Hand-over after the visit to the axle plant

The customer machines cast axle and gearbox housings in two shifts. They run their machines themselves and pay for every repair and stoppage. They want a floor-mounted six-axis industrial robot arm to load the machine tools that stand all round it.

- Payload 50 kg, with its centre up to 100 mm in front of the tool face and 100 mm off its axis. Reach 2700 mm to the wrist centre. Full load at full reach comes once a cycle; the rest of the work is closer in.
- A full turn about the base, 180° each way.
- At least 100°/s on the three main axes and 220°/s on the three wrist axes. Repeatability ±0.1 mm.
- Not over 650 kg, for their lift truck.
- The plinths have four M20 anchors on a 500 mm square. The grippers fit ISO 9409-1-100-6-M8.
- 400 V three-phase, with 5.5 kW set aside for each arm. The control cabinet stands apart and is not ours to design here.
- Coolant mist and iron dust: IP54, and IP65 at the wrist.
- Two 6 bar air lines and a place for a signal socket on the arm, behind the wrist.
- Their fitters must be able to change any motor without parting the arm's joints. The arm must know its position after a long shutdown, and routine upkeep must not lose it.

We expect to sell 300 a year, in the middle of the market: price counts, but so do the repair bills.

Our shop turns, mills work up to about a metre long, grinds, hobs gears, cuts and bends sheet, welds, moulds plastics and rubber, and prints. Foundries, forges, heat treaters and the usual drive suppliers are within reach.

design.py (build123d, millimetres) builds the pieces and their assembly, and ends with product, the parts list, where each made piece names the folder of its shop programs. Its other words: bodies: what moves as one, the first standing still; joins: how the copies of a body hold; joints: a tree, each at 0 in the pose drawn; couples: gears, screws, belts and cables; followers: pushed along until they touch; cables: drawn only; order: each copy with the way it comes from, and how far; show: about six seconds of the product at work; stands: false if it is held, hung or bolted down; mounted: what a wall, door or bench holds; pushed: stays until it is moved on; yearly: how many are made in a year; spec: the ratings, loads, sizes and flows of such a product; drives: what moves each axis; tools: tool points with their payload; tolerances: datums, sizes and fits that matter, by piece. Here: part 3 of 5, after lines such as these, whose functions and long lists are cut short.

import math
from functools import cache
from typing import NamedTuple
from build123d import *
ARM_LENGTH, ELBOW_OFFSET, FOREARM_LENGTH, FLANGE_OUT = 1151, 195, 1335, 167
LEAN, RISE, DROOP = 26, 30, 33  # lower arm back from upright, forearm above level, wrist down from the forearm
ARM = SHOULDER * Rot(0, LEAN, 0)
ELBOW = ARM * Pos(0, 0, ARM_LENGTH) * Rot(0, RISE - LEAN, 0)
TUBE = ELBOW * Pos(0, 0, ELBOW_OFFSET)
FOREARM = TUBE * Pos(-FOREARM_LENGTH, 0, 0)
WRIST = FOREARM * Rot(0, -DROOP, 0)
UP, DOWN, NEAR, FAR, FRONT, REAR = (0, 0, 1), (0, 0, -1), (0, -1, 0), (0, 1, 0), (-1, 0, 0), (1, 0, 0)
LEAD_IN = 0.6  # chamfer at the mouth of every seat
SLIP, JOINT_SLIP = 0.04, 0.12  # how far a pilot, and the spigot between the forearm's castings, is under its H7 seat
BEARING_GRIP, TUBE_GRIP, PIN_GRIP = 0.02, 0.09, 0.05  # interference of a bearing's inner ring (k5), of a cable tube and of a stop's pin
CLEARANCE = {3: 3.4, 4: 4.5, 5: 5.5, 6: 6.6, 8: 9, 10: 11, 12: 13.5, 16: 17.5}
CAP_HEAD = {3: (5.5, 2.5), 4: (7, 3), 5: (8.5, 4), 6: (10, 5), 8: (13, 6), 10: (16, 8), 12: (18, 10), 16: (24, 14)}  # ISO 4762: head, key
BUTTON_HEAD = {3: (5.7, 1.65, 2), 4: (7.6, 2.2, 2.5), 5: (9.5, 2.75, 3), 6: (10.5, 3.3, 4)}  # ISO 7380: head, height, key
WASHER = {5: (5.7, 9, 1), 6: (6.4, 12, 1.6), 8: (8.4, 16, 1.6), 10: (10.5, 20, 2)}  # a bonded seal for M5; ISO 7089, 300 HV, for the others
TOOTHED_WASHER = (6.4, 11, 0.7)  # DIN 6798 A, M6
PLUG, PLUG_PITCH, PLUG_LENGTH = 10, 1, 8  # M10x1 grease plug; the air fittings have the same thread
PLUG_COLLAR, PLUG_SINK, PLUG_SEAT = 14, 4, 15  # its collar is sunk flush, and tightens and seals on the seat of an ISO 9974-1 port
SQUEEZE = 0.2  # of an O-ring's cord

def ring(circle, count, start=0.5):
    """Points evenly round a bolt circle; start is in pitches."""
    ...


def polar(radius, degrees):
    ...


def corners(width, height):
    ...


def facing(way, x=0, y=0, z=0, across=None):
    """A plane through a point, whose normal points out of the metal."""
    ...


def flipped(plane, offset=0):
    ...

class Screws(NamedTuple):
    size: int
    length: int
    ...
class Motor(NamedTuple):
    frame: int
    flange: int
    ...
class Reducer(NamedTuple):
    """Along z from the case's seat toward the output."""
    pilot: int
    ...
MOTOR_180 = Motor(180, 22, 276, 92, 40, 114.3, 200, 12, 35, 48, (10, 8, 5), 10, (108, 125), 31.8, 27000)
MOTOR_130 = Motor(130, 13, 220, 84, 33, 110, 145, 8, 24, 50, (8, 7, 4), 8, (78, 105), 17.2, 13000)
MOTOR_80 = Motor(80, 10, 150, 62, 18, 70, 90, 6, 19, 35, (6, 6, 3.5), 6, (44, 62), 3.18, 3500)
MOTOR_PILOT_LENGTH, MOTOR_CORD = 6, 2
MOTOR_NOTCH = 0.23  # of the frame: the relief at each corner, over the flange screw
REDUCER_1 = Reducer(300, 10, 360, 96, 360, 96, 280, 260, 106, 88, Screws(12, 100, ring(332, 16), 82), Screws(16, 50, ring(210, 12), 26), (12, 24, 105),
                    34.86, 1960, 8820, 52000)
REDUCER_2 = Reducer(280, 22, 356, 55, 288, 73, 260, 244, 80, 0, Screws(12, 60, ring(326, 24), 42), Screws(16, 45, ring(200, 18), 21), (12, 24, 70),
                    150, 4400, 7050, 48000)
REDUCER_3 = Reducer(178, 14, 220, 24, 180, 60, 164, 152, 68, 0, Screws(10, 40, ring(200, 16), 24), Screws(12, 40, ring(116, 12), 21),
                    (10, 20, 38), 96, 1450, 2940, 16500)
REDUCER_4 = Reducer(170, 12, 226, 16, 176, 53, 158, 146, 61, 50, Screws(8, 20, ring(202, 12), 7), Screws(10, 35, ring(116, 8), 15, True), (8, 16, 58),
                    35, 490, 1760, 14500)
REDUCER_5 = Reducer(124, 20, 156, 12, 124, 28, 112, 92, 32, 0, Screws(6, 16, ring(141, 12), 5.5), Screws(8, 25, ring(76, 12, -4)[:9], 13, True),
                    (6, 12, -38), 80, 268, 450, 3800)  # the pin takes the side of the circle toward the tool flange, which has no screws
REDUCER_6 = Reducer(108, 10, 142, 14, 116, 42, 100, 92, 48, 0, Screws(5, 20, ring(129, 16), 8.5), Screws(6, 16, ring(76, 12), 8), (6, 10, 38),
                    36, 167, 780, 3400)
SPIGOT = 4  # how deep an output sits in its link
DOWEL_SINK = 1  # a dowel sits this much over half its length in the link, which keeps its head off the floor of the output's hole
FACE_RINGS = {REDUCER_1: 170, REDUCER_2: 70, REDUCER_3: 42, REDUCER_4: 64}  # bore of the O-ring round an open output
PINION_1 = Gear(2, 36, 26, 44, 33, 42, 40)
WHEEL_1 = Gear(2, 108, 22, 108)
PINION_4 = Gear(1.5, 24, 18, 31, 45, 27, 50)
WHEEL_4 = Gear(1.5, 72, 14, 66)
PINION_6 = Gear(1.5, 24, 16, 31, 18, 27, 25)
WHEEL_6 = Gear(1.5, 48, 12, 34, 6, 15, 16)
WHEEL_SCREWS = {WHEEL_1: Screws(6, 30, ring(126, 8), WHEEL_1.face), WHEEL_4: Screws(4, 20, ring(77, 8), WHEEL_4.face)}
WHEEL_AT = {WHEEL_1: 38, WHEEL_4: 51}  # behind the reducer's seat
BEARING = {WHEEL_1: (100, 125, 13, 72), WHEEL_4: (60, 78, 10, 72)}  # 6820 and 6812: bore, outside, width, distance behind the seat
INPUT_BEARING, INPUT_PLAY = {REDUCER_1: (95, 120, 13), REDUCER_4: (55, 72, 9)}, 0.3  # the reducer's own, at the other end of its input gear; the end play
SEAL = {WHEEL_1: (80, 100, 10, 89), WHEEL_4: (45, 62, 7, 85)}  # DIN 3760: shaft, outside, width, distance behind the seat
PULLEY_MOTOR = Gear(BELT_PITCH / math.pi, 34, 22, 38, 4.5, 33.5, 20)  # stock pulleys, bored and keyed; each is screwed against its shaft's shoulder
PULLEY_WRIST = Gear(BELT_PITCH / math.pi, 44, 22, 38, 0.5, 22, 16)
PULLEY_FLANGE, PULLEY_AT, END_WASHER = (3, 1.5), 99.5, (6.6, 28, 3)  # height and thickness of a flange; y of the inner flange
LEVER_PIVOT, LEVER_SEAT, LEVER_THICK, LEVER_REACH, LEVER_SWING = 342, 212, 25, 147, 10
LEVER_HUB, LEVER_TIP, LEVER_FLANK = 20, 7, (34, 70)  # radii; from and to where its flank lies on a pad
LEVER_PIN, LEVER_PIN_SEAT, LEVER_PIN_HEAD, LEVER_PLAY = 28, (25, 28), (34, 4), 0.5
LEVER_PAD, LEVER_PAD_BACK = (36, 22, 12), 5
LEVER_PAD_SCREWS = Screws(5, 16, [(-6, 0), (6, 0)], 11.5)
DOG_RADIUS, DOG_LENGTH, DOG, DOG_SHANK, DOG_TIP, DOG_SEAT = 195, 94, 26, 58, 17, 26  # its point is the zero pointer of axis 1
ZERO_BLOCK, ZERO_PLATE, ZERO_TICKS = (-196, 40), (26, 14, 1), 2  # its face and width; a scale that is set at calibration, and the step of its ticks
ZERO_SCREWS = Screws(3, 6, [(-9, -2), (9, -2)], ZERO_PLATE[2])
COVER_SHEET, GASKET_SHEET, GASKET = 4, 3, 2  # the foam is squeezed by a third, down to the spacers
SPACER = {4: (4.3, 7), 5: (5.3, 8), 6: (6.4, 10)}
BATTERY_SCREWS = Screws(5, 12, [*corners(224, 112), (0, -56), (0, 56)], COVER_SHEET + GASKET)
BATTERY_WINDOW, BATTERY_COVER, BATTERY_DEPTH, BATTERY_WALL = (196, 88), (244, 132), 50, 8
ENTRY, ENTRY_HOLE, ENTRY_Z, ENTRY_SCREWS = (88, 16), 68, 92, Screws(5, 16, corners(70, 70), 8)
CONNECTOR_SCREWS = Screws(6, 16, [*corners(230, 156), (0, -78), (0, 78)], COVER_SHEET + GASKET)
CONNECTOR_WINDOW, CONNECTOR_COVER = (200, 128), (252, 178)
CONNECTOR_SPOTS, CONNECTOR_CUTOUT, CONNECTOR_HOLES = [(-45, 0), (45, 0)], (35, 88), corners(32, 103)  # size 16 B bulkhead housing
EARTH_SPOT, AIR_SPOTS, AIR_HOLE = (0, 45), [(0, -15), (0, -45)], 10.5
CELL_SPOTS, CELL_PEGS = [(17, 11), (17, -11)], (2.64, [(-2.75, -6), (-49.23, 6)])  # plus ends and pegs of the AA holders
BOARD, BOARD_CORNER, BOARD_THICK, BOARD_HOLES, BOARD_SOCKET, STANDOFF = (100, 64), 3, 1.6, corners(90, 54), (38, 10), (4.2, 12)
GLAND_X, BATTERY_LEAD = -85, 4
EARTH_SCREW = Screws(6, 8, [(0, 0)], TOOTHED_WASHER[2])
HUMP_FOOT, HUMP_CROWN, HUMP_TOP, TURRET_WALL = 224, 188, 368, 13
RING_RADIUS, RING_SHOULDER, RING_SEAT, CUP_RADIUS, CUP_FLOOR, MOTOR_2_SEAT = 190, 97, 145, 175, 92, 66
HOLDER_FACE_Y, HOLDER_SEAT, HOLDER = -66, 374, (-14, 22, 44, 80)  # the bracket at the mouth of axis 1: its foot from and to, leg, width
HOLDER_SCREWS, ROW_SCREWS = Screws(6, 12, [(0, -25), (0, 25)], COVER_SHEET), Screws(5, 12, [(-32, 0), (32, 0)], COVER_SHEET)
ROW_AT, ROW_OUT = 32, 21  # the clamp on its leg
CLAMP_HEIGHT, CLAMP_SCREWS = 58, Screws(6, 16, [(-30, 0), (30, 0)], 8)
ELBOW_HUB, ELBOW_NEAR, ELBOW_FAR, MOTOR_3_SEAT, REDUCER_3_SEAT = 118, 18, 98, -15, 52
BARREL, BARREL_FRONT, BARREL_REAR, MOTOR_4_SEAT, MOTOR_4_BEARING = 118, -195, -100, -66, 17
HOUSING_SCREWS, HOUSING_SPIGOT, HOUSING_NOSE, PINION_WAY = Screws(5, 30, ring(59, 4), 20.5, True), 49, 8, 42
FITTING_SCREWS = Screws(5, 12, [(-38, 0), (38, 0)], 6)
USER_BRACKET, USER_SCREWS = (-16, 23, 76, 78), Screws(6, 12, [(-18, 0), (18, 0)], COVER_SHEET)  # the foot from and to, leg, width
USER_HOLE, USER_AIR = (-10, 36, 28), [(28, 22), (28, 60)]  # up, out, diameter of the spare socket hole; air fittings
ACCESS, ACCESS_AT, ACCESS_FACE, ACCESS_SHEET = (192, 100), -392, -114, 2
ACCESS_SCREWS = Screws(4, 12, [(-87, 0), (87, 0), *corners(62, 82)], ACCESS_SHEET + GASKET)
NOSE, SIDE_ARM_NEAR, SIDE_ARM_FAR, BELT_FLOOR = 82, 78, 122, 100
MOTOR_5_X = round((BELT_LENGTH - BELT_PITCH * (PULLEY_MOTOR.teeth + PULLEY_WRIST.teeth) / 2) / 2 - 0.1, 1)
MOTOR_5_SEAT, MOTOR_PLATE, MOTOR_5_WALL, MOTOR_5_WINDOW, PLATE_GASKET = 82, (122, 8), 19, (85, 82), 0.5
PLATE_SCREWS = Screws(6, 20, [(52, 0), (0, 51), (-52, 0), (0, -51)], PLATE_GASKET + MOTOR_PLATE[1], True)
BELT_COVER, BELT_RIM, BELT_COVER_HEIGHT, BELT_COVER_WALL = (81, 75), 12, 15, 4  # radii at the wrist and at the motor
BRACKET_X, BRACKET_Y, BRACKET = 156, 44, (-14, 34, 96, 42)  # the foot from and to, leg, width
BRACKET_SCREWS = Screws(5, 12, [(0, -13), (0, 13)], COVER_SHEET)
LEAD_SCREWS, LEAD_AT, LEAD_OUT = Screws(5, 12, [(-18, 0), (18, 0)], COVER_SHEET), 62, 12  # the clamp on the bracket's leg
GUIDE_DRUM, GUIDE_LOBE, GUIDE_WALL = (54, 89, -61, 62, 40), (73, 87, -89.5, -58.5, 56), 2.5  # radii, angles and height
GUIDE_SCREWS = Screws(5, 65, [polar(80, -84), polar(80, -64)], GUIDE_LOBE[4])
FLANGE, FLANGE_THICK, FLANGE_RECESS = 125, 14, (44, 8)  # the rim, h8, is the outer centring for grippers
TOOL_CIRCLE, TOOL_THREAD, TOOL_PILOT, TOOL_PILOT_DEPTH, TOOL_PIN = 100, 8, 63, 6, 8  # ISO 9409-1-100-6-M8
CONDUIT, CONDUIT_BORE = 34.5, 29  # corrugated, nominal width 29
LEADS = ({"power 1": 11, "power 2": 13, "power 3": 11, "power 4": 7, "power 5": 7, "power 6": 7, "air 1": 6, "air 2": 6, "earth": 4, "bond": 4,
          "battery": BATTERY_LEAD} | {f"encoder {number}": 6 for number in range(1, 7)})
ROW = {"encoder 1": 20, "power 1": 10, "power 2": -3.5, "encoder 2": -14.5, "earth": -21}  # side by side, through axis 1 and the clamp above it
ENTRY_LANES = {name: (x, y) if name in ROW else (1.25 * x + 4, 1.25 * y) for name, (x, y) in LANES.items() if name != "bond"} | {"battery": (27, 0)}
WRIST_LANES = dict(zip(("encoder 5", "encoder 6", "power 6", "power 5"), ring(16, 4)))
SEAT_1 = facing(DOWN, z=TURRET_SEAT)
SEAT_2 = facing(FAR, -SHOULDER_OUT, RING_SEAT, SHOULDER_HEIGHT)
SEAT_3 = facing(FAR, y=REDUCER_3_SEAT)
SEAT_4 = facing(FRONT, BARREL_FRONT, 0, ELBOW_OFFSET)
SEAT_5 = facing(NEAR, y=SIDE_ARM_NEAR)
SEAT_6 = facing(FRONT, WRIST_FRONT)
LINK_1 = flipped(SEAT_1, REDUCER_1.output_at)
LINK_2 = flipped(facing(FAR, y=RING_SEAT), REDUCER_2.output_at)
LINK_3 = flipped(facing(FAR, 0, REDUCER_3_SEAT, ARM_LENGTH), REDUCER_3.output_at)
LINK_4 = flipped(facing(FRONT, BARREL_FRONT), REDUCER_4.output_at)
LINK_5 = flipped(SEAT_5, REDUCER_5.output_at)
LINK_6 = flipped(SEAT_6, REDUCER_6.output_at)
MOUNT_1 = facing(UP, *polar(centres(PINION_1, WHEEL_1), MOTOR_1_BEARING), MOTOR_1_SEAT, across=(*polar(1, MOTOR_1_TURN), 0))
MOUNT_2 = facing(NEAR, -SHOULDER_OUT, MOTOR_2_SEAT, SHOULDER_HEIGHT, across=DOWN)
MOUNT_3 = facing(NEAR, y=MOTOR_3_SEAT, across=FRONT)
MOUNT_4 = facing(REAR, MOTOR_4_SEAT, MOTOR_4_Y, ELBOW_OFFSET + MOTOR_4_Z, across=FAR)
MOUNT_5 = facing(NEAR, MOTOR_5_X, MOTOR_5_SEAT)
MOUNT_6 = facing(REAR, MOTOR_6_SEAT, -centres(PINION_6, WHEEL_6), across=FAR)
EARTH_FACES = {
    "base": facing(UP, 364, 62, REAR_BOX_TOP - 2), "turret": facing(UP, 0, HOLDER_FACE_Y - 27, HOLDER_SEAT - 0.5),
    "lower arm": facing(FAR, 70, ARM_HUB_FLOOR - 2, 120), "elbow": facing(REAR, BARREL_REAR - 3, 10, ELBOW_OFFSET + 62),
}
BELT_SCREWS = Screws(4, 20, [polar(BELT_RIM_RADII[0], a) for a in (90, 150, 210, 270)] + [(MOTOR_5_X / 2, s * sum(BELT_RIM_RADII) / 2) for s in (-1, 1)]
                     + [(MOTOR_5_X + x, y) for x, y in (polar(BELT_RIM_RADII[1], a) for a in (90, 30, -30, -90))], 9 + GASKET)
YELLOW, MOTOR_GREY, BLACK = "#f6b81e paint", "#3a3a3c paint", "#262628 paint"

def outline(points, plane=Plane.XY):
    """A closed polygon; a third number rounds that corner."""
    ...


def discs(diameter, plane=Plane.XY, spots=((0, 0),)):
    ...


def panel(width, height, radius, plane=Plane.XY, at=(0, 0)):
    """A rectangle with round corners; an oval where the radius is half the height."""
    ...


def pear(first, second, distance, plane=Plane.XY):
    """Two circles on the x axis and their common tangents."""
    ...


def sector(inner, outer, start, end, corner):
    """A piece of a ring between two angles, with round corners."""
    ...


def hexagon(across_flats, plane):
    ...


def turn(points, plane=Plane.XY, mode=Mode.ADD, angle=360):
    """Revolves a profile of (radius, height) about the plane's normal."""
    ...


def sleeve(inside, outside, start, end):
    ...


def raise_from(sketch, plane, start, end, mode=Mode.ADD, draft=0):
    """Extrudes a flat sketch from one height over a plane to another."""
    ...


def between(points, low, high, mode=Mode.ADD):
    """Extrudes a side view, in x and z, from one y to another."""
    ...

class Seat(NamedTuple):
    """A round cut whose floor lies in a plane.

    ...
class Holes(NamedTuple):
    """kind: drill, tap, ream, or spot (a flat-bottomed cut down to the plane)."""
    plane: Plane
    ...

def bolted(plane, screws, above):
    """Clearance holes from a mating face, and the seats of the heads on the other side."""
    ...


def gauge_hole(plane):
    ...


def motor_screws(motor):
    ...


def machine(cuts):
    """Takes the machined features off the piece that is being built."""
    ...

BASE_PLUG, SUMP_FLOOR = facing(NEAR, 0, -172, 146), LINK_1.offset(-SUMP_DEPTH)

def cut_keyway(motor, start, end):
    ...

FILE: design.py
# ================================================================ turned pieces; each profile is (outside, bore), both with rising height
def tube_profile(wheel, wall, seat, length):
    """Pressed in as far as its collar; the lip seal runs on the far end."""
    track, tight = SEAL[wheel][0] / 2, TUBE_GRIP / 2
    bore = track - wall
    return ([(track - 0.5, -seat), (track + tight, 2 - seat), (track + tight, 0), (track + 2, 0), (track + 2, 4), (track, 6), (track, length - 2.5),
             (track - 0.7, length)],
            [(bore + 1, -seat), (bore, 1 - seat), (bore, length - 1), (bore + 1, length)])


CABLE_TUBE_1 = tube_profile(WHEEL_1, 4, 28, HUMP_TOP + 5 - SUMP_FLOOR.origin.Z)
CABLE_TUBE_4 = tube_profile(WHEEL_4, 3, 14, BARREL_REAR - 1 - LINK_4.origin.X)
dog_shank, pin_seat, pin_top = (DOG + PIN_GRIP) / 2, (LEVER_PIN_SEAT[0] + PIN_GRIP) / 2, LEVER_THICK + LEVER_PLAY
STOP_DOG = ([(dog_shank - LEAD_IN, -DOG_SEAT), (dog_shank, 2 - DOG_SEAT), (dog_shank, DOG_SHANK), (DOG_TIP / 2, DOG_LENGTH - 4), (0.5, DOG_LENGTH)],
            [(0, -DOG_SEAT), (0, DOG_LENGTH)])
PIVOT_PIN = ([(pin_seat - LEAD_IN, -LEVER_PIN_SEAT[1]), (pin_seat, 2 - LEVER_PIN_SEAT[1]), (pin_seat, 0), (LEVER_PIN / 2, 0), (LEVER_PIN / 2, pin_top),
              (LEVER_PIN_HEAD[0] / 2, pin_top), (LEVER_PIN_HEAD[0] / 2, pin_top + LEVER_PIN_HEAD[1] - 1),
              (LEVER_PIN_HEAD[0] / 2 - 1, pin_top + LEVER_PIN_HEAD[1])], [(0, -LEVER_PIN_SEAT[1]), (0, pin_top + LEVER_PIN_HEAD[1])])

FLANGE_FACE = FLANGE_OUT + LINK_6.origin.X  # over the reducer's output
flange_back, flange_pilot = FLANGE_FACE - FLANGE_THICK - 1, REDUCER_6.output / 2
TOOL_FLANGE = ([(flange_pilot + 4, -SPIGOT), (flange_pilot + 4.5, 0.5 - SPIGOT), (flange_pilot + 4.5, flange_back), (FLANGE / 2 - 1, flange_back),
                (FLANGE / 2, flange_back + 1), (FLANGE / 2, FLANGE_FACE - 2), (FLANGE / 2 - 1, FLANGE_FACE - 1),
                (57, FLANGE_FACE - 1), (56, FLANGE_FACE)],
               [(flange_pilot + LEAD_IN, -SPIGOT), (flange_pilot, LEAD_IN - SPIGOT), (flange_pilot, 0), (0, 0), (0, FLANGE_FACE - FLANGE_RECESS[1]),
                (FLANGE_RECESS[0] / 2, FLANGE_FACE - FLANGE_RECESS[1]),
                (FLANGE_RECESS[0] / 2, FLANGE_FACE - TOOL_PILOT_DEPTH), (TOOL_PILOT / 2, FLANGE_FACE - TOOL_PILOT_DEPTH),
                (TOOL_PILOT / 2, FLANGE_FACE - LEAD_IN), (TOOL_PILOT / 2 + LEAD_IN, FLANGE_FACE)])
FLANGE_HOLES = [
    *bolted(facing(DOWN), REDUCER_6.output_screws, FLANGE_FACE - REDUCER_6.output_screws.grip),
    Holes(facing(DOWN), [(REDUCER_6.dowel[2], 0)], REDUCER_6.dowel[0], REDUCER_6.dowel[1] / 2 + DOWEL_SINK, "ream"),
    Holes(facing(UP, z=FLANGE_FACE), ring(TOOL_CIRCLE, 6, 0), TOOL_THREAD, 11, "tap"),
    Holes(facing(UP, z=FLANGE_FACE), [polar(TOOL_CIRCLE / 2, 30)], TOOL_PIN, 9, "ream"),
    gauge_hole(facing(REAR, FLANGE / 2, 0, FLANGE_FACE - 1 - FLANGE_THICK / 2)),
]


def turned_piece(profile, holes=()):
    with BuildPart() as piece:
        turn(profile[0] + profile[1][::-1])
        machine(holes)
    return piece.part


def make_cable_tube_1():
    return turned_piece(CABLE_TUBE_1)


def make_cable_tube_4():
    return turned_piece(CABLE_TUBE_4)


def make_stop_dog():
    return turned_piece(STOP_DOG)


def make_lever_pin():
    return turned_piece(PIVOT_PIN)


def make_tool_flange():
    return turned_piece(TOOL_FLANGE, FLANGE_HOLES)


# ================================================================ pieces cut from sheet
class Blank(NamedTuple):
    """A flat piece: its outline, thickness, cut holes as (diameter, spots), windows, what is drilled afterwards, and engraved lines."""
    rim: Sketch
    thickness: float
    holes: list
    windows: list = []
    drilled: list = []
    ticks: list = []


def through(thickness, spots, size, kind="tap", pitch=0):
    return Holes(Plane.XY.offset(thickness), spots, size, thickness + 3, kind, through=thickness + 6, pitch=pitch)


def cleared(screws):
    return CLEARANCE[screws.size], screws.spots


def spaced(screws):
    return SPACER[screws.size][1], screws.spots


def lever_outline():
    """A round hub, flanks that lie flat on the pads at the ends of its swing, and a tapered nose."""
    start, end = LEVER_FLANK
    side = [(0, LEVER_HUB), (start, LEVER_HUB), (end, LEVER_HUB - (end - start) * math.tan(math.radians(LEVER_SWING))), (LEVER_REACH, LEVER_TIP)]
    with BuildSketch() as sketch:
        with BuildLine():
            for sign in (1, -1):
                Polyline([(x, sign * y) for x, y in side])
            ThreePointArc((0, LEVER_HUB), (-LEVER_HUB, 0), (0, -LEVER_HUB))
            ThreePointArc((LEVER_REACH, LEVER_TIP), (LEVER_REACH + LEVER_TIP, 0), (LEVER_REACH, -LEVER_TIP))
        make_face()
    return sketch.sketch


CONNECTOR_SCREW_SPOTS = [(x + dx, y + dy) for x, y in CONNECTOR_SPOTS for dx, dy in CONNECTOR_HOLES]
CONNECTOR_PLATE = Blank(panel(*CONNECTOR_COVER, 8), COVER_SHEET, [cleared(CONNECTOR_SCREWS), (CLEARANCE[6], [EARTH_SPOT]), (AIR_HOLE, AIR_SPOTS)],
                        [panel(*CONNECTOR_CUTOUT, 3, at=spot) for spot in CONNECTOR_SPOTS],
                        [through(COVER_SHEET, CONNECTOR_SCREW_SPOTS, 4)])
CONNECTOR_GASKET = Blank(CONNECTOR_PLATE.rim, GASKET_SHEET, [spaced(CONNECTOR_SCREWS)], [panel(*CONNECTOR_WINDOW, 12)])
BATTERY_PLATE = Blank(panel(*BATTERY_COVER, 8), COVER_SHEET, [cleared(BATTERY_SCREWS)], [], [through(COVER_SHEET, BOARD_HOLES, STANDOFF[0], "drill")])
BATTERY_GASKET = Blank(BATTERY_PLATE.rim, GASKET_SHEET, [spaced(BATTERY_SCREWS)], [panel(*BATTERY_WINDOW, 12)])
ACCESS_COVER = Blank(panel(*ACCESS, ACCESS[1] / 2), ACCESS_SHEET, [cleared(ACCESS_SCREWS)])
ACCESS_GASKET = Blank(ACCESS_COVER.rim, GASKET_SHEET, [spaced(ACCESS_SCREWS)], [panel(ACCESS[0] - 36, ACCESS[1] - 36, ACCESS[1] / 2 - 18)])
BELT_GASKET = Blank(pear(*BELT_COVER, MOTOR_5_X), GASKET_SHEET, [spaced(BELT_SCREWS)], [pear(*[r - BELT_RIM for r in BELT_COVER], MOTOR_5_X)])
PLATE_SLOTS = [panel(CLEARANCE[6] + 2.4, CLEARANCE[6], CLEARANCE[6] / 2, at=spot) for spot in PLATE_SCREWS.spots]
MOTOR_5_PLATE = Blank(discs(MOTOR_PLATE[0]), MOTOR_PLATE[1], [(MOTOR_80.pilot + 0.5, [(0, 0)])], PLATE_SLOTS,
                      [through(MOTOR_PLATE[1], ring(MOTOR_80.circle, 4), MOTOR_80.screw)])
MOTOR_5_GASKET = Blank(MOTOR_5_PLATE.rim, PLATE_GASKET, [*MOTOR_5_PLATE.holes, cleared(motor_screws(MOTOR_80))], PLATE_SLOTS)
STOP_LEVER = Blank(lever_outline(), LEVER_THICK, [], [], [Seat(Plane.XY.offset(-0.5), LEVER_PIN + LEVER_PLAY, LEVER_THICK + 1, kind="pocket")])
ZERO_SCALE = Blank(panel(*ZERO_PLATE[:2], 1.5), ZERO_PLATE[2], [cleared(ZERO_SCREWS)],
                   ticks=[((k * ZERO_TICKS, ZERO_PLATE[1] / 2 - 0.5), (k * ZERO_TICKS, 3 if k else -1)) for k in range(-2, 3)])
BATTERY_BOARD = Blank(panel(*BOARD, BOARD_CORNER), BOARD_THICK,
                      [(3.2, BOARD_HOLES), (CELL_PEGS[0], [(x + dx, y + dy) for x, y in CELL_SPOTS for dx, dy in CELL_PEGS[1]])])

def flat_piece(blank):
    with BuildPart() as piece:
        raise_from(blank.rim, Plane.XY, 0, blank.thickness)
        for cutout in [discs(d, spots=spots) for d, spots in blank.holes] + blank.windows:
            raise_from(cutout, Plane.XY, 0, blank.thickness, Mode.SUBTRACT)
        for (x, start), (_, end) in blank.ticks:
            raise_from(panel(0.2, abs(end - start), 0, at=(x, (start + end) / 2)), Plane.XY, blank.thickness - 0.3, blank.thickness, Mode.SUBTRACT)
        machine(blank.drilled)
    return piece.part


def make_connector_plate():
    return flat_piece(CONNECTOR_PLATE)


def make_connector_gasket():
    return flat_piece(CONNECTOR_GASKET)


def make_battery_plate():
    return flat_piece(BATTERY_PLATE)


def make_battery_gasket():
    return flat_piece(BATTERY_GASKET)


def make_battery_board():
    return flat_piece(BATTERY_BOARD)


def make_access_cover():
    return flat_piece(ACCESS_COVER)


def make_access_gasket():
    return flat_piece(ACCESS_GASKET)


def make_belt_gasket():
    return flat_piece(BELT_GASKET)


def make_motor_5_plate():
    return flat_piece(MOTOR_5_PLATE)


def make_motor_5_gasket():
    return flat_piece(MOTOR_5_GASKET)


def make_zero_scale():
    return flat_piece(ZERO_SCALE)


def make_stop_lever():
    return flat_piece(STOP_LEVER)


class Angle(NamedTuple):
    """A bracket with one bend: the foot runs along x, the leg rises at its end. Holes in the leg are (diameter, across, height)."""
    sizes: tuple
    thickness: float
    screws: Screws
    leg_holes: list
    corner: float


CABLE_BRACKET = Angle(BRACKET, COVER_SHEET, BRACKET_SCREWS, [(CLEARANCE[LEAD_SCREWS.size], 0, LEAD_AT + x) for x, _ in LEAD_SCREWS.spots], 6)
HARNESS_BRACKET = Angle(HOLDER, COVER_SHEET, HOLDER_SCREWS, [(CLEARANCE[ROW_SCREWS.size], x, ROW_AT) for x, _ in ROW_SCREWS.spots], 6)
USER_PLATE = Angle(USER_BRACKET, COVER_SHEET, USER_SCREWS._replace(spots=[(y, -x) for x, y in USER_SCREWS.spots]),
                   [(USER_HOLE[2], -USER_HOLE[0], USER_HOLE[1]), *[(AIR_HOLE, -up, out) for up, out in USER_AIR]], 9)


def bent_piece(angle):
    (start, end, leg, width), t = angle.sizes, angle.thickness
    with BuildPart() as bracket:
        between([(start, 0), (end, 0, 2 * t), (end, leg), (end - t, leg), (end - t, t, t), (start, t)], -width / 2, width / 2)
        fillet(bracket.edges().filter_by(Axis.X).group_by(Axis.Z)[-1], angle.corner)
        raise_from(discs(CLEARANCE[angle.screws.size], spots=angle.screws.spots), Plane.XY, 0, t, Mode.SUBTRACT)
        for diameter, across, height in angle.leg_holes:
            raise_from(discs(diameter, spots=[(across, height)]), Plane.YZ, end - t, end, Mode.SUBTRACT)
    return bracket.part


def make_cable_bracket():
    return bent_piece(CABLE_BRACKET)


def make_user_plate():
    return bent_piece(USER_PLATE)


def make_harness_bracket():
    return bent_piece(HARNESS_BRACKET)


def make_buffer(size, screws):  # pad and steel back as one
    with BuildPart() as buffer:
        raise_from(panel(*size[:2], 3), Plane.XY, 0, size[2])
        machine(bolted(facing(DOWN), screws, size[2] - screws.grip))
    return buffer.part


def make_lever_pad():  # pad and tapped steel back as one
    with BuildPart() as pad:
        raise_from(panel(*LEVER_PAD[:2], 3), Plane.XY, 0, LEVER_PAD[2])
        raise_from(discs(LEVER_PAD_SCREWS.size, spots=LEVER_PAD_SCREWS.spots), Plane.XY, 0, LEVER_PAD_BACK + 1, Mode.SUBTRACT)
    return pad.part


def guide_form(inset):
    with BuildPart() as form:
        for inner, outer, start, end, height in (GUIDE_DRUM, GUIDE_LOBE):
            levels = [(z, inset + z * math.tan(math.radians(1))) for z in (0, height - inset)]
            loft([Plane.XY.offset(z) * sector(inner + by, outer - by, start + math.degrees(by / inner), end - math.degrees(by / inner), 6.8 - by) for z,
                  by in levels], ruled=True)
    return form.part


def make_cable_guide():
    """The drum on the wrist round which the leads of motor 6 wind."""
    hole, height = CLEARANCE[GUIDE_SCREWS.size] / 2, GUIDE_SCREWS.grip
    with BuildPart() as guide:
        add(guide_form(0))
        add(guide_form(GUIDE_WALL), mode=Mode.SUBTRACT)
        for spot in GUIDE_SCREWS.spots:
            turn([(0, 0), (5.3, 0), (5.9, height - 1), (0, height - 1)], facing(UP, *spot))
            turn([(0, 0), (hole + 0.6, 0), (hole, height), (0, height)], facing(UP, *spot), Mode.SUBTRACT)
    return guide.part


# ================================================================ bought: servo motors, from the flange toward the rear
def motor_layout(m):
    """Journal, bearing width, start of the stator, its winding heads, the rear bearing and the brake."""
    journal = m.shaft + 5
    width, head = round(0.45 * journal), m.frame // 10
    stator = width + 4 + head
    rear = stator + m.rotor[1] + head + 3
    return journal, width, stator, head, rear, rear + width + 5


def motor_plugs(m):
    """Where the power and the encoder lead leave: (point, direction) of each."""
    half = m.frame / 2
    return {MOTOR_180: [((half + 56, 0, m.length - 42), REAR), ((m.cap / 2 + 20, 0, m.length + 22), REAR)],
            MOTOR_130: [((half + 32, 32, m.length - 34), FAR), ((half + 22, 32, m.length + 19), FAR)],
            MOTOR_80: [((half + 12, side * 11, m.length - 12), REAR) for side in (1, -1)]}[m]


def socket(m, mouth, way, root):
    x, y, z = mouth
    if way == FAR:
        raise_from(panel(26, 26, 4, at=(0, z)), Plane.YZ, root, x - 16)
        raise_from(discs(22, spots=[(0, z)]), Plane.YZ, root, x)
        turn([(0, -13), (13, -13, 9), (13, y - 12), (11, y - 12), (11, y), (0, y)], facing(FAR, x, 0, z))
    elif m is MOTOR_80:
        raise_from(panel(16, 18, 2, at=(y, z)), Plane.YZ, root, x)
    else:
        raise_from(discs(38 if root > m.cap / 2 else 22, spots=[(y, z)]), Plane.YZ, root, x)


def screw_heads(diameter, spots, seat):
    raise_from(discs(diameter, spots=spots), Plane.XY, seat - 1, seat + 0.6 * diameter)
    for spot in spots:
        raise_from(hexagon(diameter / 2, facing(UP, *spot)), Plane.XY, seat + 0.25 * diameter, seat + 0.6 * diameter, Mode.SUBTRACT)


def motor_section(size, notch, grooves=0):
    with BuildSketch() as sketch:
        Rectangle(size, size)
        with Locations(*corners(size, size)):
            Circle(notch, mode=Mode.SUBTRACT)
        if grooves:
            with Locations(*corners(size, grooves)):
                Rectangle(2, 2.5, mode=Mode.SUBTRACT)
            with Locations(*corners(grooves, size)):
                Rectangle(2.5, 2, mode=Mode.SUBTRACT)
    return sketch.sketch


@cache
def make_motor_frame(m):
    journal, width, _, head, rear, brake = motor_layout(m)
    pilot, bore, notch, groove = (m.pilot - SLIP) / 2, 0.42 * m.frame, MOTOR_NOTCH * m.frame, (1 - SQUEEZE) * MOTOR_CORD
    with BuildPart() as frame:
        raise_from(panel(m.frame, m.frame, m.frame / 10), Plane.XY, 0, m.flange)
        turn([(0, 0), (0, -MOTOR_PILOT_LENGTH), (pilot - 0.5, -MOTOR_PILOT_LENGTH), (pilot, 0.5 - MOTOR_PILOT_LENGTH), (pilot, MOTOR_RING_AT - 1.4),
              (pilot - groove, MOTOR_RING_AT - 1.4),
              (pilot - groove, MOTOR_RING_AT + 1.4), (pilot, MOTOR_RING_AT + 1.4), (pilot, 0)])
        raise_from(motor_section(m.frame, notch), Plane.XY, m.flange, m.flange + head)
        raise_from(motor_section(m.frame - 2, notch - 1, 0 if m is MOTOR_80 else 0.42 * m.frame), Plane.XY, m.flange + head, brake + 10)
        raise_from(motor_section(m.frame, notch), Plane.XY, brake + 10, m.length)
        socket(m, *motor_plugs(m)[0], m.frame / 2 - 2)
        if m is MOTOR_180:
            raise_from(panel(46, 46, 4, at=(0, motor_plugs(m)[0][0][2])), Plane.YZ, m.frame / 2 - 2, m.frame / 2 + 38)
        if m is MOTOR_80:
            socket(m, *motor_plugs(m)[1], m.frame / 2 - 2)
        shaft = journal / 2 + 0.5
        turn([(0, -7), (shaft, -7), (shaft, 0), (journal, 0), (journal, width + 1), (bore, width + 1), (bore, rear), (journal, rear), (journal, rear + width),
              (shaft, rear + width), (shaft, brake - 2), (bore - 4, brake - 2), (bore - 4, m.length - 4),
              (5, m.length - 4), (5, m.length), (0, m.length)], mode=Mode.SUBTRACT)
        raise_from(discs(CLEARANCE[m.screw], spots=ring(m.circle, 4)), Plane.XY, 0, m.flange, Mode.SUBTRACT)
        # the tie screws of the rear shield, sunk beside the corners
        ties, floor = [polar(0.5 * m.frame, a + 33) for a in range(0, 360, 90)], m.length - round(0.22 * m.frame)
        raise_from(discs(1.3 * m.screw, spots=ties), Plane.XY, floor, m.length, Mode.SUBTRACT)
        screw_heads(1.1 * m.screw, ties, floor)
    return frame.part


@cache
def make_motor_cap(m):
    with BuildPart() as cap:
        raise_from(motor_section(m.cap, m.cap / 6), Plane.XY, m.length, m.length + m.cap_length)
        chamfer(cap.edges().group_by(Axis.Z)[-1], m.cap_length / 12)
        if m is not MOTOR_80:
            raise_from(discs(1.26 * m.cap), Plane.XY, m.length, m.length + 8)
            screw_heads(m.cap / 15, ring(1.17 * m.cap, 4), m.length + 8)
            socket(m, *motor_plugs(m)[1], m.cap / 2 - 2)
        turn(sleeve(0, m.cap - 8, m.length, m.length + m.cap_length - 3), mode=Mode.SUBTRACT)
    return cap.part


def key_outline(m, length, start, square, play=0):
    """DIN 6885 B has square ends, A round ones."""
    width = m.key[0] - play
    return panel(length - 2 * play, width, 0 if square else width / 2, at=(start + length / 2, 0))


def keyed_end(m, end, length, square=False):
    """Cuts the key's seat and the tapped hole into a shaft whose end lies at that height."""
    raise_from(key_outline(m, length, end + (0.5 if square else 2), square), facing(REAR), m.shaft / 2 - m.key[2], m.shaft, Mode.SUBTRACT)
    turn(sleeve(0, m.end_thread, end, end + 2.6 * m.end_thread), mode=Mode.SUBTRACT)


def key_length(m):
    return m.shaft_length - 14


@cache
def make_motor_rotor(m):
    journal, width, stator, _, rear, brake = motor_layout(m)
    shaft, neck, drum = m.shaft / 2 - 0.01, journal / 2 - 0.01, m.rotor[0] / 2
    with BuildPart() as rotor:
        turn([(0, -m.shaft_length), (shaft - 0.5, -m.shaft_length), (shaft, 0.5 - m.shaft_length), (shaft, -MOTOR_PILOT_LENGTH), (neck, -MOTOR_PILOT_LENGTH),
              (neck, width), (neck + 3, width), (neck + 3, stator), (drum, stator), (drum, stator + m.rotor[1]),
              (neck + 3, stator + m.rotor[1]), (neck + 3, rear), (neck, rear), (neck, brake + 6), (0.28 * m.frame, brake + 6), (0.28 * m.frame, brake + 9),
              (neck, brake + 9), (neck, m.length - 7), (4, m.length - 7), (4, m.length + 9), (0, m.length + 9)])
        keyed_end(m, -m.shaft_length, key_length(m))
    return rotor.part


@cache
def make_key(m, length, end, square=False):
    _, height, depth = m.key
    with BuildPart() as key:
        raise_from(key_outline(m, length, end + (0.5 if square else 2), square, 0.02), facing(REAR), m.shaft / 2 - depth, m.shaft / 2 - depth + height)
    return key.part


def make_ring(profile):
    with BuildPart() as piece:
        turn(profile)
    return piece.part


@cache
def motor_parts(m):
    journal, width, stator, head, _, brake = motor_layout(m)
    bore, gap, end, disc = 0.42 * m.frame, m.rotor[0] / 2 + 0.7, stator + m.rotor[1], 0.28 * m.frame + 1
    return {
        "frame": make_motor_frame(m),
        "stator": make_ring([(gap, stator), (gap + 2, stator), (gap + 2, stator - head, 2), (bore - 3, stator - head, 2), (bore - 3, stator), (bore, stator),
                             (bore, end), (bore - 3, end), (bore - 3, end + head, 2), (gap + 2, end + head, 2), (gap + 2, end), (gap, end)]),
        "bearing": make_ring(sleeve(journal, 2 * journal, 0, width)),
        "brake": make_ring([(journal / 2 + 1, brake - 2), (bore - 4, brake - 2), (bore - 4, m.length - 6), (journal / 2 + 1, m.length - 6),
                            (journal / 2 + 1, brake + 9.3), (disc, brake + 9.3), (disc, brake + 5.7), (journal / 2 + 1, brake + 5.7)]),
        "encoder": make_ring([(5, m.length), (m.cap / 2 - 9, m.length), (m.cap / 2 - 9, m.length + 9), (m.cap / 2 - 6, m.length + 9),
                              (m.cap / 2 - 6, m.length + 12), (0, m.length + 12), (0, m.length + 10), (5, m.length + 10)]),
        "cap": make_motor_cap(m),
        "rotor": make_motor_rotor(m),
        "key": make_key(m, key_length(m), -m.shaft_length),
    }


# ================================================================ bought: reducers, whose teeth are left off
FACE_CORD = 2.5


def layers(r):
    """Heights of the input end, the hold flange, the discs and the output flange."""
    start, length = -r.pilot_length, r.output_at + r.pilot_length
    return start, start + round(0.12 * length), start + round(0.29 * length), start + round(0.57 * length)


def crank_sizes(r):
    """Radius of the crank circle and of the input gear, and the eccentricity."""
    bore = r.bore / 2
    return (round(0.66 * bore), r.hollow / 2 + 0.06 * bore, bore / 100) if r.hollow else (round(0.54 * bore), max(0.14 * bore, 10), bore / 100)


CASE_RING_AT, MOTOR_RING_AT = -4.75, -3.2


def case_outside(r):
    pilot, groove, body = (r.pilot - SLIP) / 2, r.pilot / 2 - (1 - SQUEEZE) * FACE_CORD, r.body / 2
    step = [(r.flange / 2, r.flange_length - 1),
            (r.flange / 2 - 1, r.flange_length)] + ([(body, r.flange_length), (body, r.body_length)] if r.body < r.flange else [])
    return [(pilot - 0.6, -r.pilot_length), (pilot, 0.6 - r.pilot_length), (pilot, CASE_RING_AT - 1.75), (groove, CASE_RING_AT - 1.75),
            (groove, CASE_RING_AT + 1.75), (pilot, CASE_RING_AT + 1.75),
            (pilot, 0), (r.flange / 2 - 0.5, 0), (r.flange / 2, 0.5), *step]


def case_holes(r):
    machine(bolted(facing(DOWN), r.case_screws, r.flange_length - r.case_screws.grip) if r.case_screws.grip < r.flange_length
            else bolted(facing(DOWN), r.case_screws, 0)[:1])


def output_holes(r):
    top, (pin, length, radius) = facing(UP, z=r.output_at), r.dowel
    raise_from(discs(r.output_screws.size, spots=r.output_screws.spots), top, -thread_depth(r.output_screws), 0, Mode.SUBTRACT)
    raise_from(discs(pin, spots=[(radius, 0)]), top, -length / 2, 0, Mode.SUBTRACT)
    if r in FACE_RINGS:
        turn(sleeve(FACE_RINGS[r] - 1, FACE_RINGS[r] + 2 * FACE_CORD + 1, -(1 - SQUEEZE) * FACE_CORD, 0), top, Mode.SUBTRACT)


def thread_depth(screws):
    return screws.length - screws.head + 2


@cache
def make_pin_case(r):
    start, _, first, last = layers(r)
    bore = r.bore / 2
    with BuildPart() as case:
        turn([(bore, start), *case_outside(r), (bore, r.body_length), (bore, last), (0.955 * bore, last), (0.955 * bore, first), (bore, first)])
        raise_from(discs(0.05 * bore, spots=ring(1.91 * bore, 30)), Plane.XY, first, last)
        case_holes(r)
    return case.part


@cache
def make_carrier(r):
    _, hold, first, last = layers(r)
    bore, (crank, gear, _), out = r.bore / 2, crank_sizes(r), (r.output - SLIP) / 2
    race, shoulder = 0.88 * bore - 0.02, last + first - hold
    middle = r.hollow / 2 or (gear + 0.03 if r is REDUCER_6 else gear - 1)
    with BuildPart() as carrier:
        turn(sleeve(2 * middle, 2 * race, hold, first))
        if r in INPUT_BEARING:
            _, outside, width = INPUT_BEARING[r]
            turn(sleeve(0, outside, hold, hold + width), mode=Mode.SUBTRACT)
        turn([(0 if r is REDUCER_6 else middle, last), (race, last), (race, shoulder), (out, shoulder), (out, r.output_at - 0.6), (out - 0.6, r.output_at),
              (0 if r is REDUCER_6 else middle, r.output_at)])
        raise_from(discs(0.27 * bore, spots=ring(2 * crank, 3)), Plane.XY, first, last)
        raise_from(discs(0.2 * bore, spots=ring(2 * crank, 3, 0)), Plane.XY, hold, last + 3, Mode.SUBTRACT)
        output_holes(r)
    return carrier.part


@cache
def make_cycloid_disc(r):  # drawn just clear of the pins
    _, _, first, last = layers(r)
    bore, (crank, gear, throw), lobes = r.bore / 2, crank_sizes(r), 29
    with BuildPart() as disc:
        with BuildSketch():
            with BuildLine():
                for k in range(2 * lobes):
                    mean, crest = 0.89 * bore, (0.89 + 0.022 * (-1) ** k) * bore
                    ThreePointArc(polar(mean, 180 * (k - 0.5) / lobes), polar(crest, 180 * k / lobes), polar(mean, 180 * (k + 0.5) / lobes))
            make_face()
            Circle(max(r.hollow / 2, gear) + 2 * throw, mode=Mode.SUBTRACT)
            with PolarLocations(crank, 3):
                Circle(0.125 * bore, mode=Mode.SUBTRACT)
            with PolarLocations(crank, 3, 60):
                Circle(0.135 * bore + 2 * throw, mode=Mode.SUBTRACT)
        extrude(amount=(last - first) / 2 - 0.6)
    return disc.part


@cache
def make_crankshaft(r):
    start, hold, first, last = layers(r)
    bore, (crank, gear, throw), middle = r.bore / 2, crank_sizes(r), (first + last) / 2
    with BuildPart() as shaft:
        turn([(0, start + 0.5), (crank - gear - 0.3, start + 0.5), (crank - gear - 0.3, hold - 0.5), (0.1 * bore - 0.01, hold - 0.5),
              (0.1 * bore - 0.01, last + 3), (0, last + 3)])
        for side, low, high in ((1, first + 0.3, middle), (-1, middle, last - 0.3)):
            raise_from(discs(0.25 * bore - 0.04, spots=[(side * throw, 0)]), Plane.XY, low, high)
    return shaft.part


INPUT_GEARS = {REDUCER_2: (MOTOR_180, RING_SEAT - MOTOR_2_SEAT, 40),
               REDUCER_3: (MOTOR_130, REDUCER_3_SEAT - MOTOR_3_SEAT, 25)}  # motor, from its flange to the seat, end screw
CENTRE_GEARS = {REDUCER_1: WHEEL_1, REDUCER_4: WHEEL_4}
INPUT_END = {REDUCER_5: PULLEY_AT + PULLEY_WRIST.face - PULLEY_WRIST.tip - SIDE_ARM_NEAR, REDUCER_6: 26}  # behind the seat
INPUT_KEY = {REDUCER_5: 20, REDUCER_6: 14}  # square-ended, so that it bears all along the hub


@cache
def make_input(r):
    start, hold, first, last = layers(r)
    gear = crank_sizes(r)[1]
    with BuildPart() as shaft:
        if r in CENTRE_GEARS:
            wheel = CENTRE_GEARS[r]
            screws, at, (journal, _, width, bearing_at), inside = WHEEL_SCREWS[wheel], WHEEL_AT[wheel], BEARING[wheel], r.hollow / 2
            collar, pilot = math.hypot(*screws.spots[0]) + 1.4 * screws.size, (wheel.hub - SLIP) / 2
            nose, tip, tight = (INPUT_BEARING[r][0] - SLIP) / 2, hold + INPUT_BEARING[r][2] - 1, (journal + BEARING_GRIP) / 2
            turn([(inside, tip), (nose - LEAD_IN, tip), (nose, tip - LEAD_IN), (nose, hold - INPUT_PLAY), (gear, hold - INPUT_PLAY),
                  (gear, 2 * screws.size + 2 - at), (collar, 2 * screws.size + 2 - at), (collar, -at), (pilot, -at), (pilot, -bearing_at), (tight, -bearing_at),
                  (tight, 0.5 - bearing_at - width), (tight - 0.5, -bearing_at - width), (inside, -bearing_at - width)])
            raise_from(discs(screws.size, spots=screws.spots), Plane.XY, -at, thread_depth(screws) - at, Mode.SUBTRACT)
        elif r in INPUT_GEARS:
            m, reach, _ = INPUT_GEARS[r]
            mouth, bottom, hole = MOTOR_PILOT_LENGTH + 2 - reach, m.shaft_length - reach, CLEARANCE[m.end_thread] / 2
            turn([(m.shaft / 2 + 0.5, mouth), (m.shaft / 2 + 8, mouth), (m.shaft / 2 + 8, start - 1), (gear, start - 1), (gear, hold - 0.5), (hole, hold - 0.5),
                  (hole, bottom), (m.shaft / 2, bottom), (m.shaft / 2, mouth + 0.5)])
            cut_keyway(m, mouth, bottom)
        else:
            end, neck = -INPUT_END[r], MOTOR_80.shaft / 2 - 0.01
            head = [(neck, -13), (48.45, -13), (48.45, 0), (0, 0)] if r is REDUCER_5 else [(neck, start), (gear, start), (gear, first + 0.05),
                    (gear + 0.4, first + 0.05), (gear + 0.4, last - 0.05), (0, last - 0.05)]
            turn([(0, end), (neck - 0.5, end), (neck, end + 0.5), *head])
            if r is REDUCER_5:
                turn(sleeve(0, MOTOR_80.shaft + 6, SIDE_ARM_NEAR - PULLEY_AT, start - 0.2))
            keyed_end(MOTOR_80, end, INPUT_KEY[r], True)
    return shaft.part


@cache
def make_circular_spline(r):
    bore = r.bore / 2
    with BuildPart() as case:
        turn([(9.55, -r.pilot_length), *case_outside(r), (bore, r.body_length), (bore, 2), (50, 2), (50, -14), (9.55, -14)])
        case_holes(r)
    return case.part


@cache
def make_flexspline(r):
    out = (r.output - SLIP) / 2
    with BuildPart() as cup:
        turn([(48.5, -13), (49.5, -13), (49.5, 14), (out, 14), (out, r.output_at - 0.6), (out - 0.6, r.output_at), (0, r.output_at), (0, 12), (48.5, 12)])
        output_holes(r)
    return cup.part


@cache
def reducer_parts(r):
    _, hold, first, _ = layers(r)
    key = {"key": make_key(MOTOR_80, INPUT_KEY[r], -INPUT_END[r], True)} if r in INPUT_END else {}
    bearing = {"input bearing": make_ring(sleeve(*INPUT_BEARING[r][:2], hold, hold + INPUT_BEARING[r][2]))} if r in INPUT_BEARING else {}
    if r is REDUCER_5:
        return key | {"case": make_circular_spline(r), "cross roller bearing": make_ring(sleeve(r.output, r.bore, 14.05, r.body_length)),
                      "flexspline": make_flexspline(r), "wave generator": make_input(r)}
    return key | bearing | {"case": make_pin_case(r), "main bearing": make_ring(sleeve(0.88 * r.bore, r.bore, 0, first - hold - 0.05)),
                            "lip seal": make_ring(sleeve(r.output, r.bore, r.body_length - 6, r.body_length - 0.5)),
                            "carrier": make_carrier(r), "disc": make_cycloid_disc(r), "crankshaft": make_crankshaft(r), "input gear": make_input(r)}


# ================================================================ bought: standard parts
def shank(size, length):
    return [(0, -length), (size / 2 - min(0.6, size * 0.12), -length), (size / 2, min(0.6, size * 0.12) - length), (size / 2, 0)]


@cache
def make_cap_screw(size, length):
    head, key = CAP_HEAD[size]
    with BuildPart() as screw:
        turn([*shank(size, length), (head / 2, 0), (head / 2, 0.9 * size), (0.44 * head, size), (0, size)])
        raise_from(hexagon(key, Plane.XY), Plane.XY, 0.45 * size, size, Mode.SUBTRACT)
    return screw.part


@cache
def make_button_screw(size, length):
    head, height, key = BUTTON_HEAD[size]
    with BuildPart() as screw:
        turn([*shank(size, length), (head / 2, 0), (head / 2, 0.15 * height), (0.42 * head, 0.55 * height), (0.28 * head, height), (0, height)])
        raise_from(hexagon(key, Plane.XY), Plane.XY, 0.4 * height, height, Mode.SUBTRACT)
    return screw.part


@cache
def make_diamond_pin(diameter, length):
    """The head is relieved toward the pilot, so that it only sets the angle."""
    r, c, head, neck = diameter / 2, diameter / 10, diameter / 2 - 0.01, length / 2
    with BuildPart() as pin:
        turn([(0, 0), (r - c, 0), (r, c), (r, neck - c), (r - c, neck - c), (r - c, neck + c), (head, neck + c), (head, length - c),
              (head - c, length), (0, length)])
        for side in (-1, 1):
            relief = [(side * 0.7 * r, 0), (side * 0.2 * r, 1.1 * r), (side * diameter, 1.1 * r), (side * diameter, -1.1 * r), (side * 0.2 * r, -1.1 * r)]
            raise_from(outline(relief), Plane.XY, neck, length, Mode.SUBTRACT)
    return pin.part


@cache
def make_o_ring(bore, cord):
    with BuildPart() as seal:
        Torus((bore + cord) / 2, cord / 2)
    return seal.part


def make_plug():  # the seal under its collar is left off
    with BuildPart() as plug:
        turn([*shank(PLUG, PLUG_LENGTH), (PLUG_COLLAR / 2, 0), (PLUG_COLLAR / 2, PLUG_SINK - 0.5), (PLUG_COLLAR / 2 - 0.5, PLUG_SINK), (0, PLUG_SINK)])
        raise_from(hexagon(5, Plane.XY), Plane.XY, -1, PLUG_SINK, Mode.SUBTRACT)
    return plug.part


def make_nut(size, across, height):
    with BuildPart() as nut:
        raise_from(hexagon(across, Plane.XY), Plane.XY, 0, height)
        turn(sleeve(0, size, 0, height), mode=Mode.SUBTRACT)
    return nut.part


def make_washer(size):
    return make_ring(sleeve(*WASHER[size][:2], 0, WASHER[size][2]))


def make_end_washer():
    return make_ring(sleeve(*END_WASHER[:2], 0, END_WASHER[2]))


def make_toothed_washer():
    with BuildPart() as washer:
        turn(sleeve(*TOOTHED_WASHER[:2], 0, TOOTHED_WASHER[2]))
        raise_from(discs(1.4, spots=ring(TOOTHED_WASHER[1], 12)), Plane.XY, 0, TOOTHED_WASHER[2], Mode.SUBTRACT)
    return washer.part


def make_cable_gland():
    with BuildPart() as gland:
        raise_from(hexagon(15, Plane.XY), Plane.XY, 0, 3.5)
        turn([*shank(12, 8), (6, 5.5), (8.4, 5.5), (8.4, 17), (6, 22), (0, 22)])
        turn(sleeve(0, BATTERY_LEAD, -8, 22), mode=Mode.SUBTRACT)
    return gland.part


def lead_holes(leads, start, end):
    for diameter, spot in leads:
        raise_from(discs(diameter, spots=[spot]), Plane.XY, start, end, Mode.SUBTRACT)


def make_cable_entry():  # its split frame, face seal and rubber insert as one
    with BuildPart() as entry:
        raise_from(panel(ENTRY[0], ENTRY[0], 8), Plane.XY, 0, ENTRY_SCREWS.grip)
        raise_from(discs(ENTRY_HOLE + 6), Plane.XY, 0, ENTRY[1])
        lead_holes([(LEADS[name], (x, -y)) for name, (x, y) in ENTRY_LANES.items()], 0, ENTRY[1])
        raise_from(discs(CLEARANCE[ENTRY_SCREWS.size], spots=ENTRY_SCREWS.spots), Plane.XY, 0, ENTRY_SCREWS.grip, Mode.SUBTRACT)
    return entry.part


def make_row_clamp():  # its two halves as one
    with BuildPart() as clamp:
        between([(-38, 0), (38, 0), (38, ROW_OUT + 9, 4), (-38, ROW_OUT + 9, 4)], -8, 8)
        for name, across in ROW.items():
            raise_from(discs(LEADS[name], spots=[(across, ROW_OUT)]), Plane.XZ, -8, 8, Mode.SUBTRACT)
        raise_from(discs(ROW_SCREWS.size, spots=ROW_SCREWS.spots), Plane.XY, 0, thread_depth(ROW_SCREWS), Mode.SUBTRACT)
    return clamp.part


def make_lead_clamp():  # its two halves as one
    with BuildPart() as clamp:
        between([(-24, 0), (24, 0), (24, 12, 2), (12, 12), (12, LEAD_OUT + 9, 6), (-12, LEAD_OUT + 9, 6), (-12, 12), (-24, 12, 2)], -6, 6)
        for name, across in (("power 6", 4), ("encoder 6", -4)):
            raise_from(discs(LEADS[name], spots=[(across, LEAD_OUT)]), Plane.XZ, -6, 6, Mode.SUBTRACT)
        raise_from(discs(LEAD_SCREWS.size, spots=LEAD_SCREWS.spots), Plane.XY, 0, thread_depth(LEAD_SCREWS), Mode.SUBTRACT)
    return clamp.part


def make_spacer(size):
    return make_ring(sleeve(*SPACER[size], 0, GASKET))


def make_standoff():  # its clinching head is left off
    radius, height = STANDOFF[0] / 2, STANDOFF[1]
    return make_ring([(0, 0), (radius, 0), (radius, height), (1.5, height), (1.5, 3), (0, 3)])


@cache
def bearing_rings(wheel):
    """The balls and their cage are drawn as a ridge of the outer ring"""
    bore, outside, width, _ = BEARING[wheel]
    inner, outer, wall = bore / 2, outside / 2, 0.15 * (outside - bore)
    groove = lambda gap: [(inner + wall + gap, width / 4), (inner + wall / 2 + gap, width / 2), (inner + wall + gap, 3 * width / 4)]
    return (make_ring([(inner, 0), (inner + wall, 0), *groove(0), (inner + wall, width), (inner, width)]),
            make_ring([(outer, 0), (outer - wall, 0), (outer - wall, width / 4), *groove(0.05), (outer - wall, 3 * width / 4), (outer - wall, width),
                       (outer, width)]))


def make_lip_seal(wheel):
    shaft, outside, width, _ = SEAL[wheel]
    lip, rim = shaft / 2 - 0.2, outside / 2
    return make_ring([(rim, 0), (rim, width), (lip + 1, width), (lip + 1, width / 2), (lip, width / 3), (lip + 1, 1), (lip + 2.5, 1), (lip + 2.5, width - 2),
                      (rim - 2, width - 2), (rim - 2, 0)])


def make_connector(poles, rows):
    with BuildPart() as connector:
        raise_from(panel(43, 113, 4), Plane.XY, 0, 4)
        raise_from(panel(43, 93, 4), Plane.XY, 4, 29)
        raise_from(panel(CONNECTOR_CUTOUT[0] - 1, CONNECTOR_CUTOUT[1] - 4, 3), Plane.XY, -16, 0)
        raise_from(panel(35, 85, 2), Plane.XY, 14, 29, Mode.SUBTRACT)
        raise_from(discs(10 / rows, spots=[(28 / rows * (k % rows - (rows - 1) / 2), 6.5 * (k // rows - 5.5)) for k in range(poles)]), Plane.XY, 14, 24)
        raise_from(discs(CLEARANCE[4], spots=CONNECTOR_HOLES), Plane.XY, 0, 4, Mode.SUBTRACT)
    return connector.part


def make_air_fitting():
    with BuildPart() as fitting:
        raise_from(hexagon(16, Plane.XY), Plane.XY, 0, 7)
        turn([*shank(10, 12), (7, 0), (7, 22, 2), (0, 22)])
        turn([(0, -12), (3, -12), (3, 10), (4, 10), (4, 22), (0, 22)], mode=Mode.SUBTRACT)
    return fitting.part


def flange_fitting(bores):
    with BuildPart() as fitting:
        raise_from(panel(92, 54, 27), Plane.XY, 0, FITTING_SCREWS.grip)
        turn([(0, 0), (25, 0), (25, 18), (23, 26), (0, 26)])
        for leads, start in bores:
            lead_holes(leads, start, 26)
        raise_from(discs(CLEARANCE[FITTING_SCREWS.size], spots=FITTING_SCREWS.spots), Plane.XY, 0, FITTING_SCREWS.grip, Mode.SUBTRACT)
    return fitting.part


def make_conduit_fitting():  # the ribs that grip the conduit, and the insert that grips the leads, are left off
    return flange_fitting([([(CONDUIT_BORE, (0, 0))], 0), ([(CONDUIT, (0, 0))], FITTING_SCREWS.grip)])


def make_forearm_gland():  # its split body and rubber insert as one
    return flange_fitting([([(LEADS[name], spot) for name, spot in WRIST_LANES.items()], 0)])


def make_conduit_clamp():  # its hinge and the ribs that grip the conduit are left off
    with BuildPart() as clamp:
        between([(-37, 0), (37, 0), (37, CLAMP_SCREWS.grip), (22, CLAMP_SCREWS.grip, 2), (23, CLAMP_HEIGHT + 23, 20), (-23, CLAMP_HEIGHT + 23, 20),
                 (-22, CLAMP_SCREWS.grip, 2), (-37, CLAMP_SCREWS.grip)], -7, 7)
        raise_from(discs(CONDUIT, spots=[(0, CLAMP_HEIGHT)]), Plane.XZ, -7, 7, Mode.SUBTRACT)
        raise_from(discs(CLEARANCE[CLAMP_SCREWS.size], spots=CLAMP_SCREWS.spots), Plane.XY, 0, CLAMP_SCREWS.grip, Mode.SUBTRACT)
    return clamp.part


# ================================================================ where each copy sits, and the order in which it goes in
PLACES, BODIES, JOINS, GROUPS, JOINTS, COUPLES, DRIVES, STANDARD = {}, {"base": []}, [], [], [], [], [], {}
WORLD = Location()


def xyz(vector):
    return [round(v, 6) for v in Vector(vector)]


def on(frame, plane):
    return Plane(frame * plane.location)


def moved(plane, x=0, y=0, z=0, turned=0):
    return Plane(plane.location * Pos(x, y, z) * Rot(0, 0, turned))


def toward(plane, other, extra=0):
    """The plane, turned about its normal until x points at another's axis."""
    spot = plane.to_local_coords(other.origin)
    return moved(plane, turned=math.degrees(math.atan2(spot.Y, spot.X)) + extra)


def put(piece, body, *planes):
    """Lists copies of a piece on a body, and gives their names."""
    places = PLACES.setdefault(piece, [])
    names = [f"{piece}-{len(places) + k + 1}" for k in range(len(planes))]
    places.extend(plane.location for plane in planes)
    BODIES.setdefault(body, []).extend(names)
    return names


def standard(piece, bought, **more):
    STANDARD[piece] = {"bought": bought, **more}
    return piece


def start_with(names):
    return {"put": names}


def fit(names, way, travel=200):
    return {"put": names, "from": xyz(way), "travel": travel}


def aside(name, *steps):
    """What is built on the bench first."""
    GROUPS.append({"group": name, "steps": list(steps)})
    return [f"@{name}"]


def pressed(names, host):
    JOINS.extend([name, host, "press"] for name in names)
    return names


def screw_in(screws, body, face, travel=200, kind="Cap screw"):
    """Screws into a tapped face; the cap screws are class 12.9."""
    size, finish = f"M{screws.size}x{screws.length}", {"Painted": YELLOW, "Cap": "blackened steel"}.get(kind.split()[0], "zinc steel")
    norm, lock = "ISO7380" if "button" in kind.lower() else "ISO4762", "" if "Earth" in kind else ", thread lock"
    piece = standard(f"{kind} {size}{lock}", f"{norm} {size}", finish=finish)
    return fit(put(piece, body, *[moved(face, *spot, screws.head) for spot in screws.spots]), face.z_dir, travel)

def fasten(screws, body, face, travel=200, kind="Cap screw"):
    """Screws, after their washers if they have any."""
    if not screws.washers:
        return [screw_in(screws, body, face, travel, kind)]
    washer = "Bonded seal M5" if screws is HOUSING_SCREWS else standard(f"Washer M{screws.size}", f"ISO7089 M{screws.size}")
    return [fit(put(washer, body, *[moved(face, *spot, screws.grip) for spot in screws.spots]), face.z_dir, travel), screw_in(screws, body, face, travel, kind)]


def attach(piece, screws, body, face, travel=60, kind="Cap screw"):
    """A small piece on a face, and its screws."""
    return [fit(put(piece, body, face), face.z_dir, travel), screw_in(screws, body, face, travel, kind)]


def o_ring(bore, cord, body, plane, way):
    return fit(put(standard(f"O-ring {bore}x{cord}", f"ORING {bore}x{cord}", material="rubber NBR"), body, plane), way)


def dowel(size, body, face, host):
    pin, length, radius = size
    piece = standard(f"Diamond pin {pin}x{length}", f"diamond locating pin {pin} m6 / g6 x {length}, hardened", finish="steel")
    return fit(pressed(put(piece, body, moved(face, radius, 0, -length / 2)), host), face.z_dir)


def plugs(body, frame, planes):
    return [fit(put("Grease plug", body, on(frame, plane).offset(-PLUG_SINK)), on(frame, plane).z_dir, 60) for plane in planes]


def toothed_washer(body, face):
    return fit(put("Toothed washer", body, face), face.z_dir, 40)


def earth_point(body, frame):
    face = on(frame, EARTH_FACES[body])
    return [toothed_washer(body, face), screw_in(EARTH_SCREW, body, face, 40, "Earth cap screw")]


def covered(gasket, cover, screws, body, face, kind):
    """A cover is screwed down on steel spacers, which sit in the holes of its gasket."""
    spacer = standard(f"Spacer M{screws.size}", "steel spacer ring {} x {} x {}".format(*SPACER[screws.size], GASKET), finish="zinc steel")
    return [fit(put(gasket, body, face.offset((GASKET - GASKET_SHEET) / 2)), face.z_dir),
            fit(put(spacer, body, *[moved(face, *spot) for spot in screws.spots]), face.z_dir),
            fit(cover, face.z_dir), screw_in(screws, body, face, kind=kind)]


def end_screw(gear, motor, body, plane):
    grip = gear.tip - motor.end_thread - 1 if gear.tip > 10 else gear.tip
    return screw_in(Screws(motor.end_thread, gear.screw, [(0, 0)], grip), body, flipped(plane))


def hinge(name, carrier, plane, **more):
    JOINTS.append({"name": name, "type": "hinge", "on": carrier, "moves": name, "at": xyz(plane.origin), "axis": xyz(plane.z_dir)} | more)


class Axle(NamedTuple):
    """One driven axis.

    housing carries the motor and the reducer's case, link the reducer's output; stage: the turns of the motor for one of the reducer's input.
    """
    number: int
    housing: str
    link: str
    frames: tuple
    seat: Plane
    face: Plane
    mount: Plane
    motor: Motor
    reducer: Reducer
    stage: float
    limits: tuple
    speed: int

    @property
    def rotor(self):
        return f"rotor {self.number}"

    @property
    def input(self):
        return self.rotor if self.stage == 1 else f"input {self.number}"

    @property
    def planes(self):
        return on(self.frames[0], self.seat), flipped(on(self.frames[1], self.face)), on(self.frames[0], self.mount)


AXLES = [
    Axle(1, "turret", "base", (WORLD, WORLD), SEAT_1, LINK_1, MOUNT_1, MOTOR_130, REDUCER_1, WHEEL_1.teeth / PINION_1.teeth, (-180, 180), 172),
    Axle(2, "turret", "lower arm", (WORLD, ARM), SEAT_2, LINK_2, MOUNT_2, MOTOR_180, REDUCER_2, 1, (-135 - LEAN, 90 - LEAN), 119),
    Axle(3, "elbow", "lower arm", (ELBOW, ARM), SEAT_3, LINK_3, MOUNT_3, MOTOR_130, REDUCER_3, 1, (-80 + LEAN - RISE, 185 + LEAN - RISE), 186),
    Axle(4, "elbow", "forearm", (ELBOW, TUBE), SEAT_4, LINK_4, MOUNT_4, MOTOR_80, REDUCER_4, WHEEL_4.teeth / PINION_4.teeth, (-200, 200), 255),
    Axle(5, "forearm", "wrist", (FOREARM, WRIST), SEAT_5, LINK_5, MOUNT_5, MOTOR_80, REDUCER_5, PULLEY_WRIST.teeth / PULLEY_MOTOR.teeth,
         (-130 + DROOP, 130 + DROOP), 254),
    Axle(6, "wrist", "flange", (WRIST, WRIST), SEAT_6, LINK_6, MOUNT_6, MOTOR_80, REDUCER_6, WHEEL_6.teeth / PINION_6.teeth, (-360, 360), 366),
]
AXIS_1, AXIS_2, AXIS_3, AXIS_4, AXIS_5, AXIS_6 = AXLES
LINKS = ["base", "turret", "lower arm", "elbow", "forearm", "wrist", "flange"]
EFFICIENCY, OVERLOAD = 0.85, 2.5
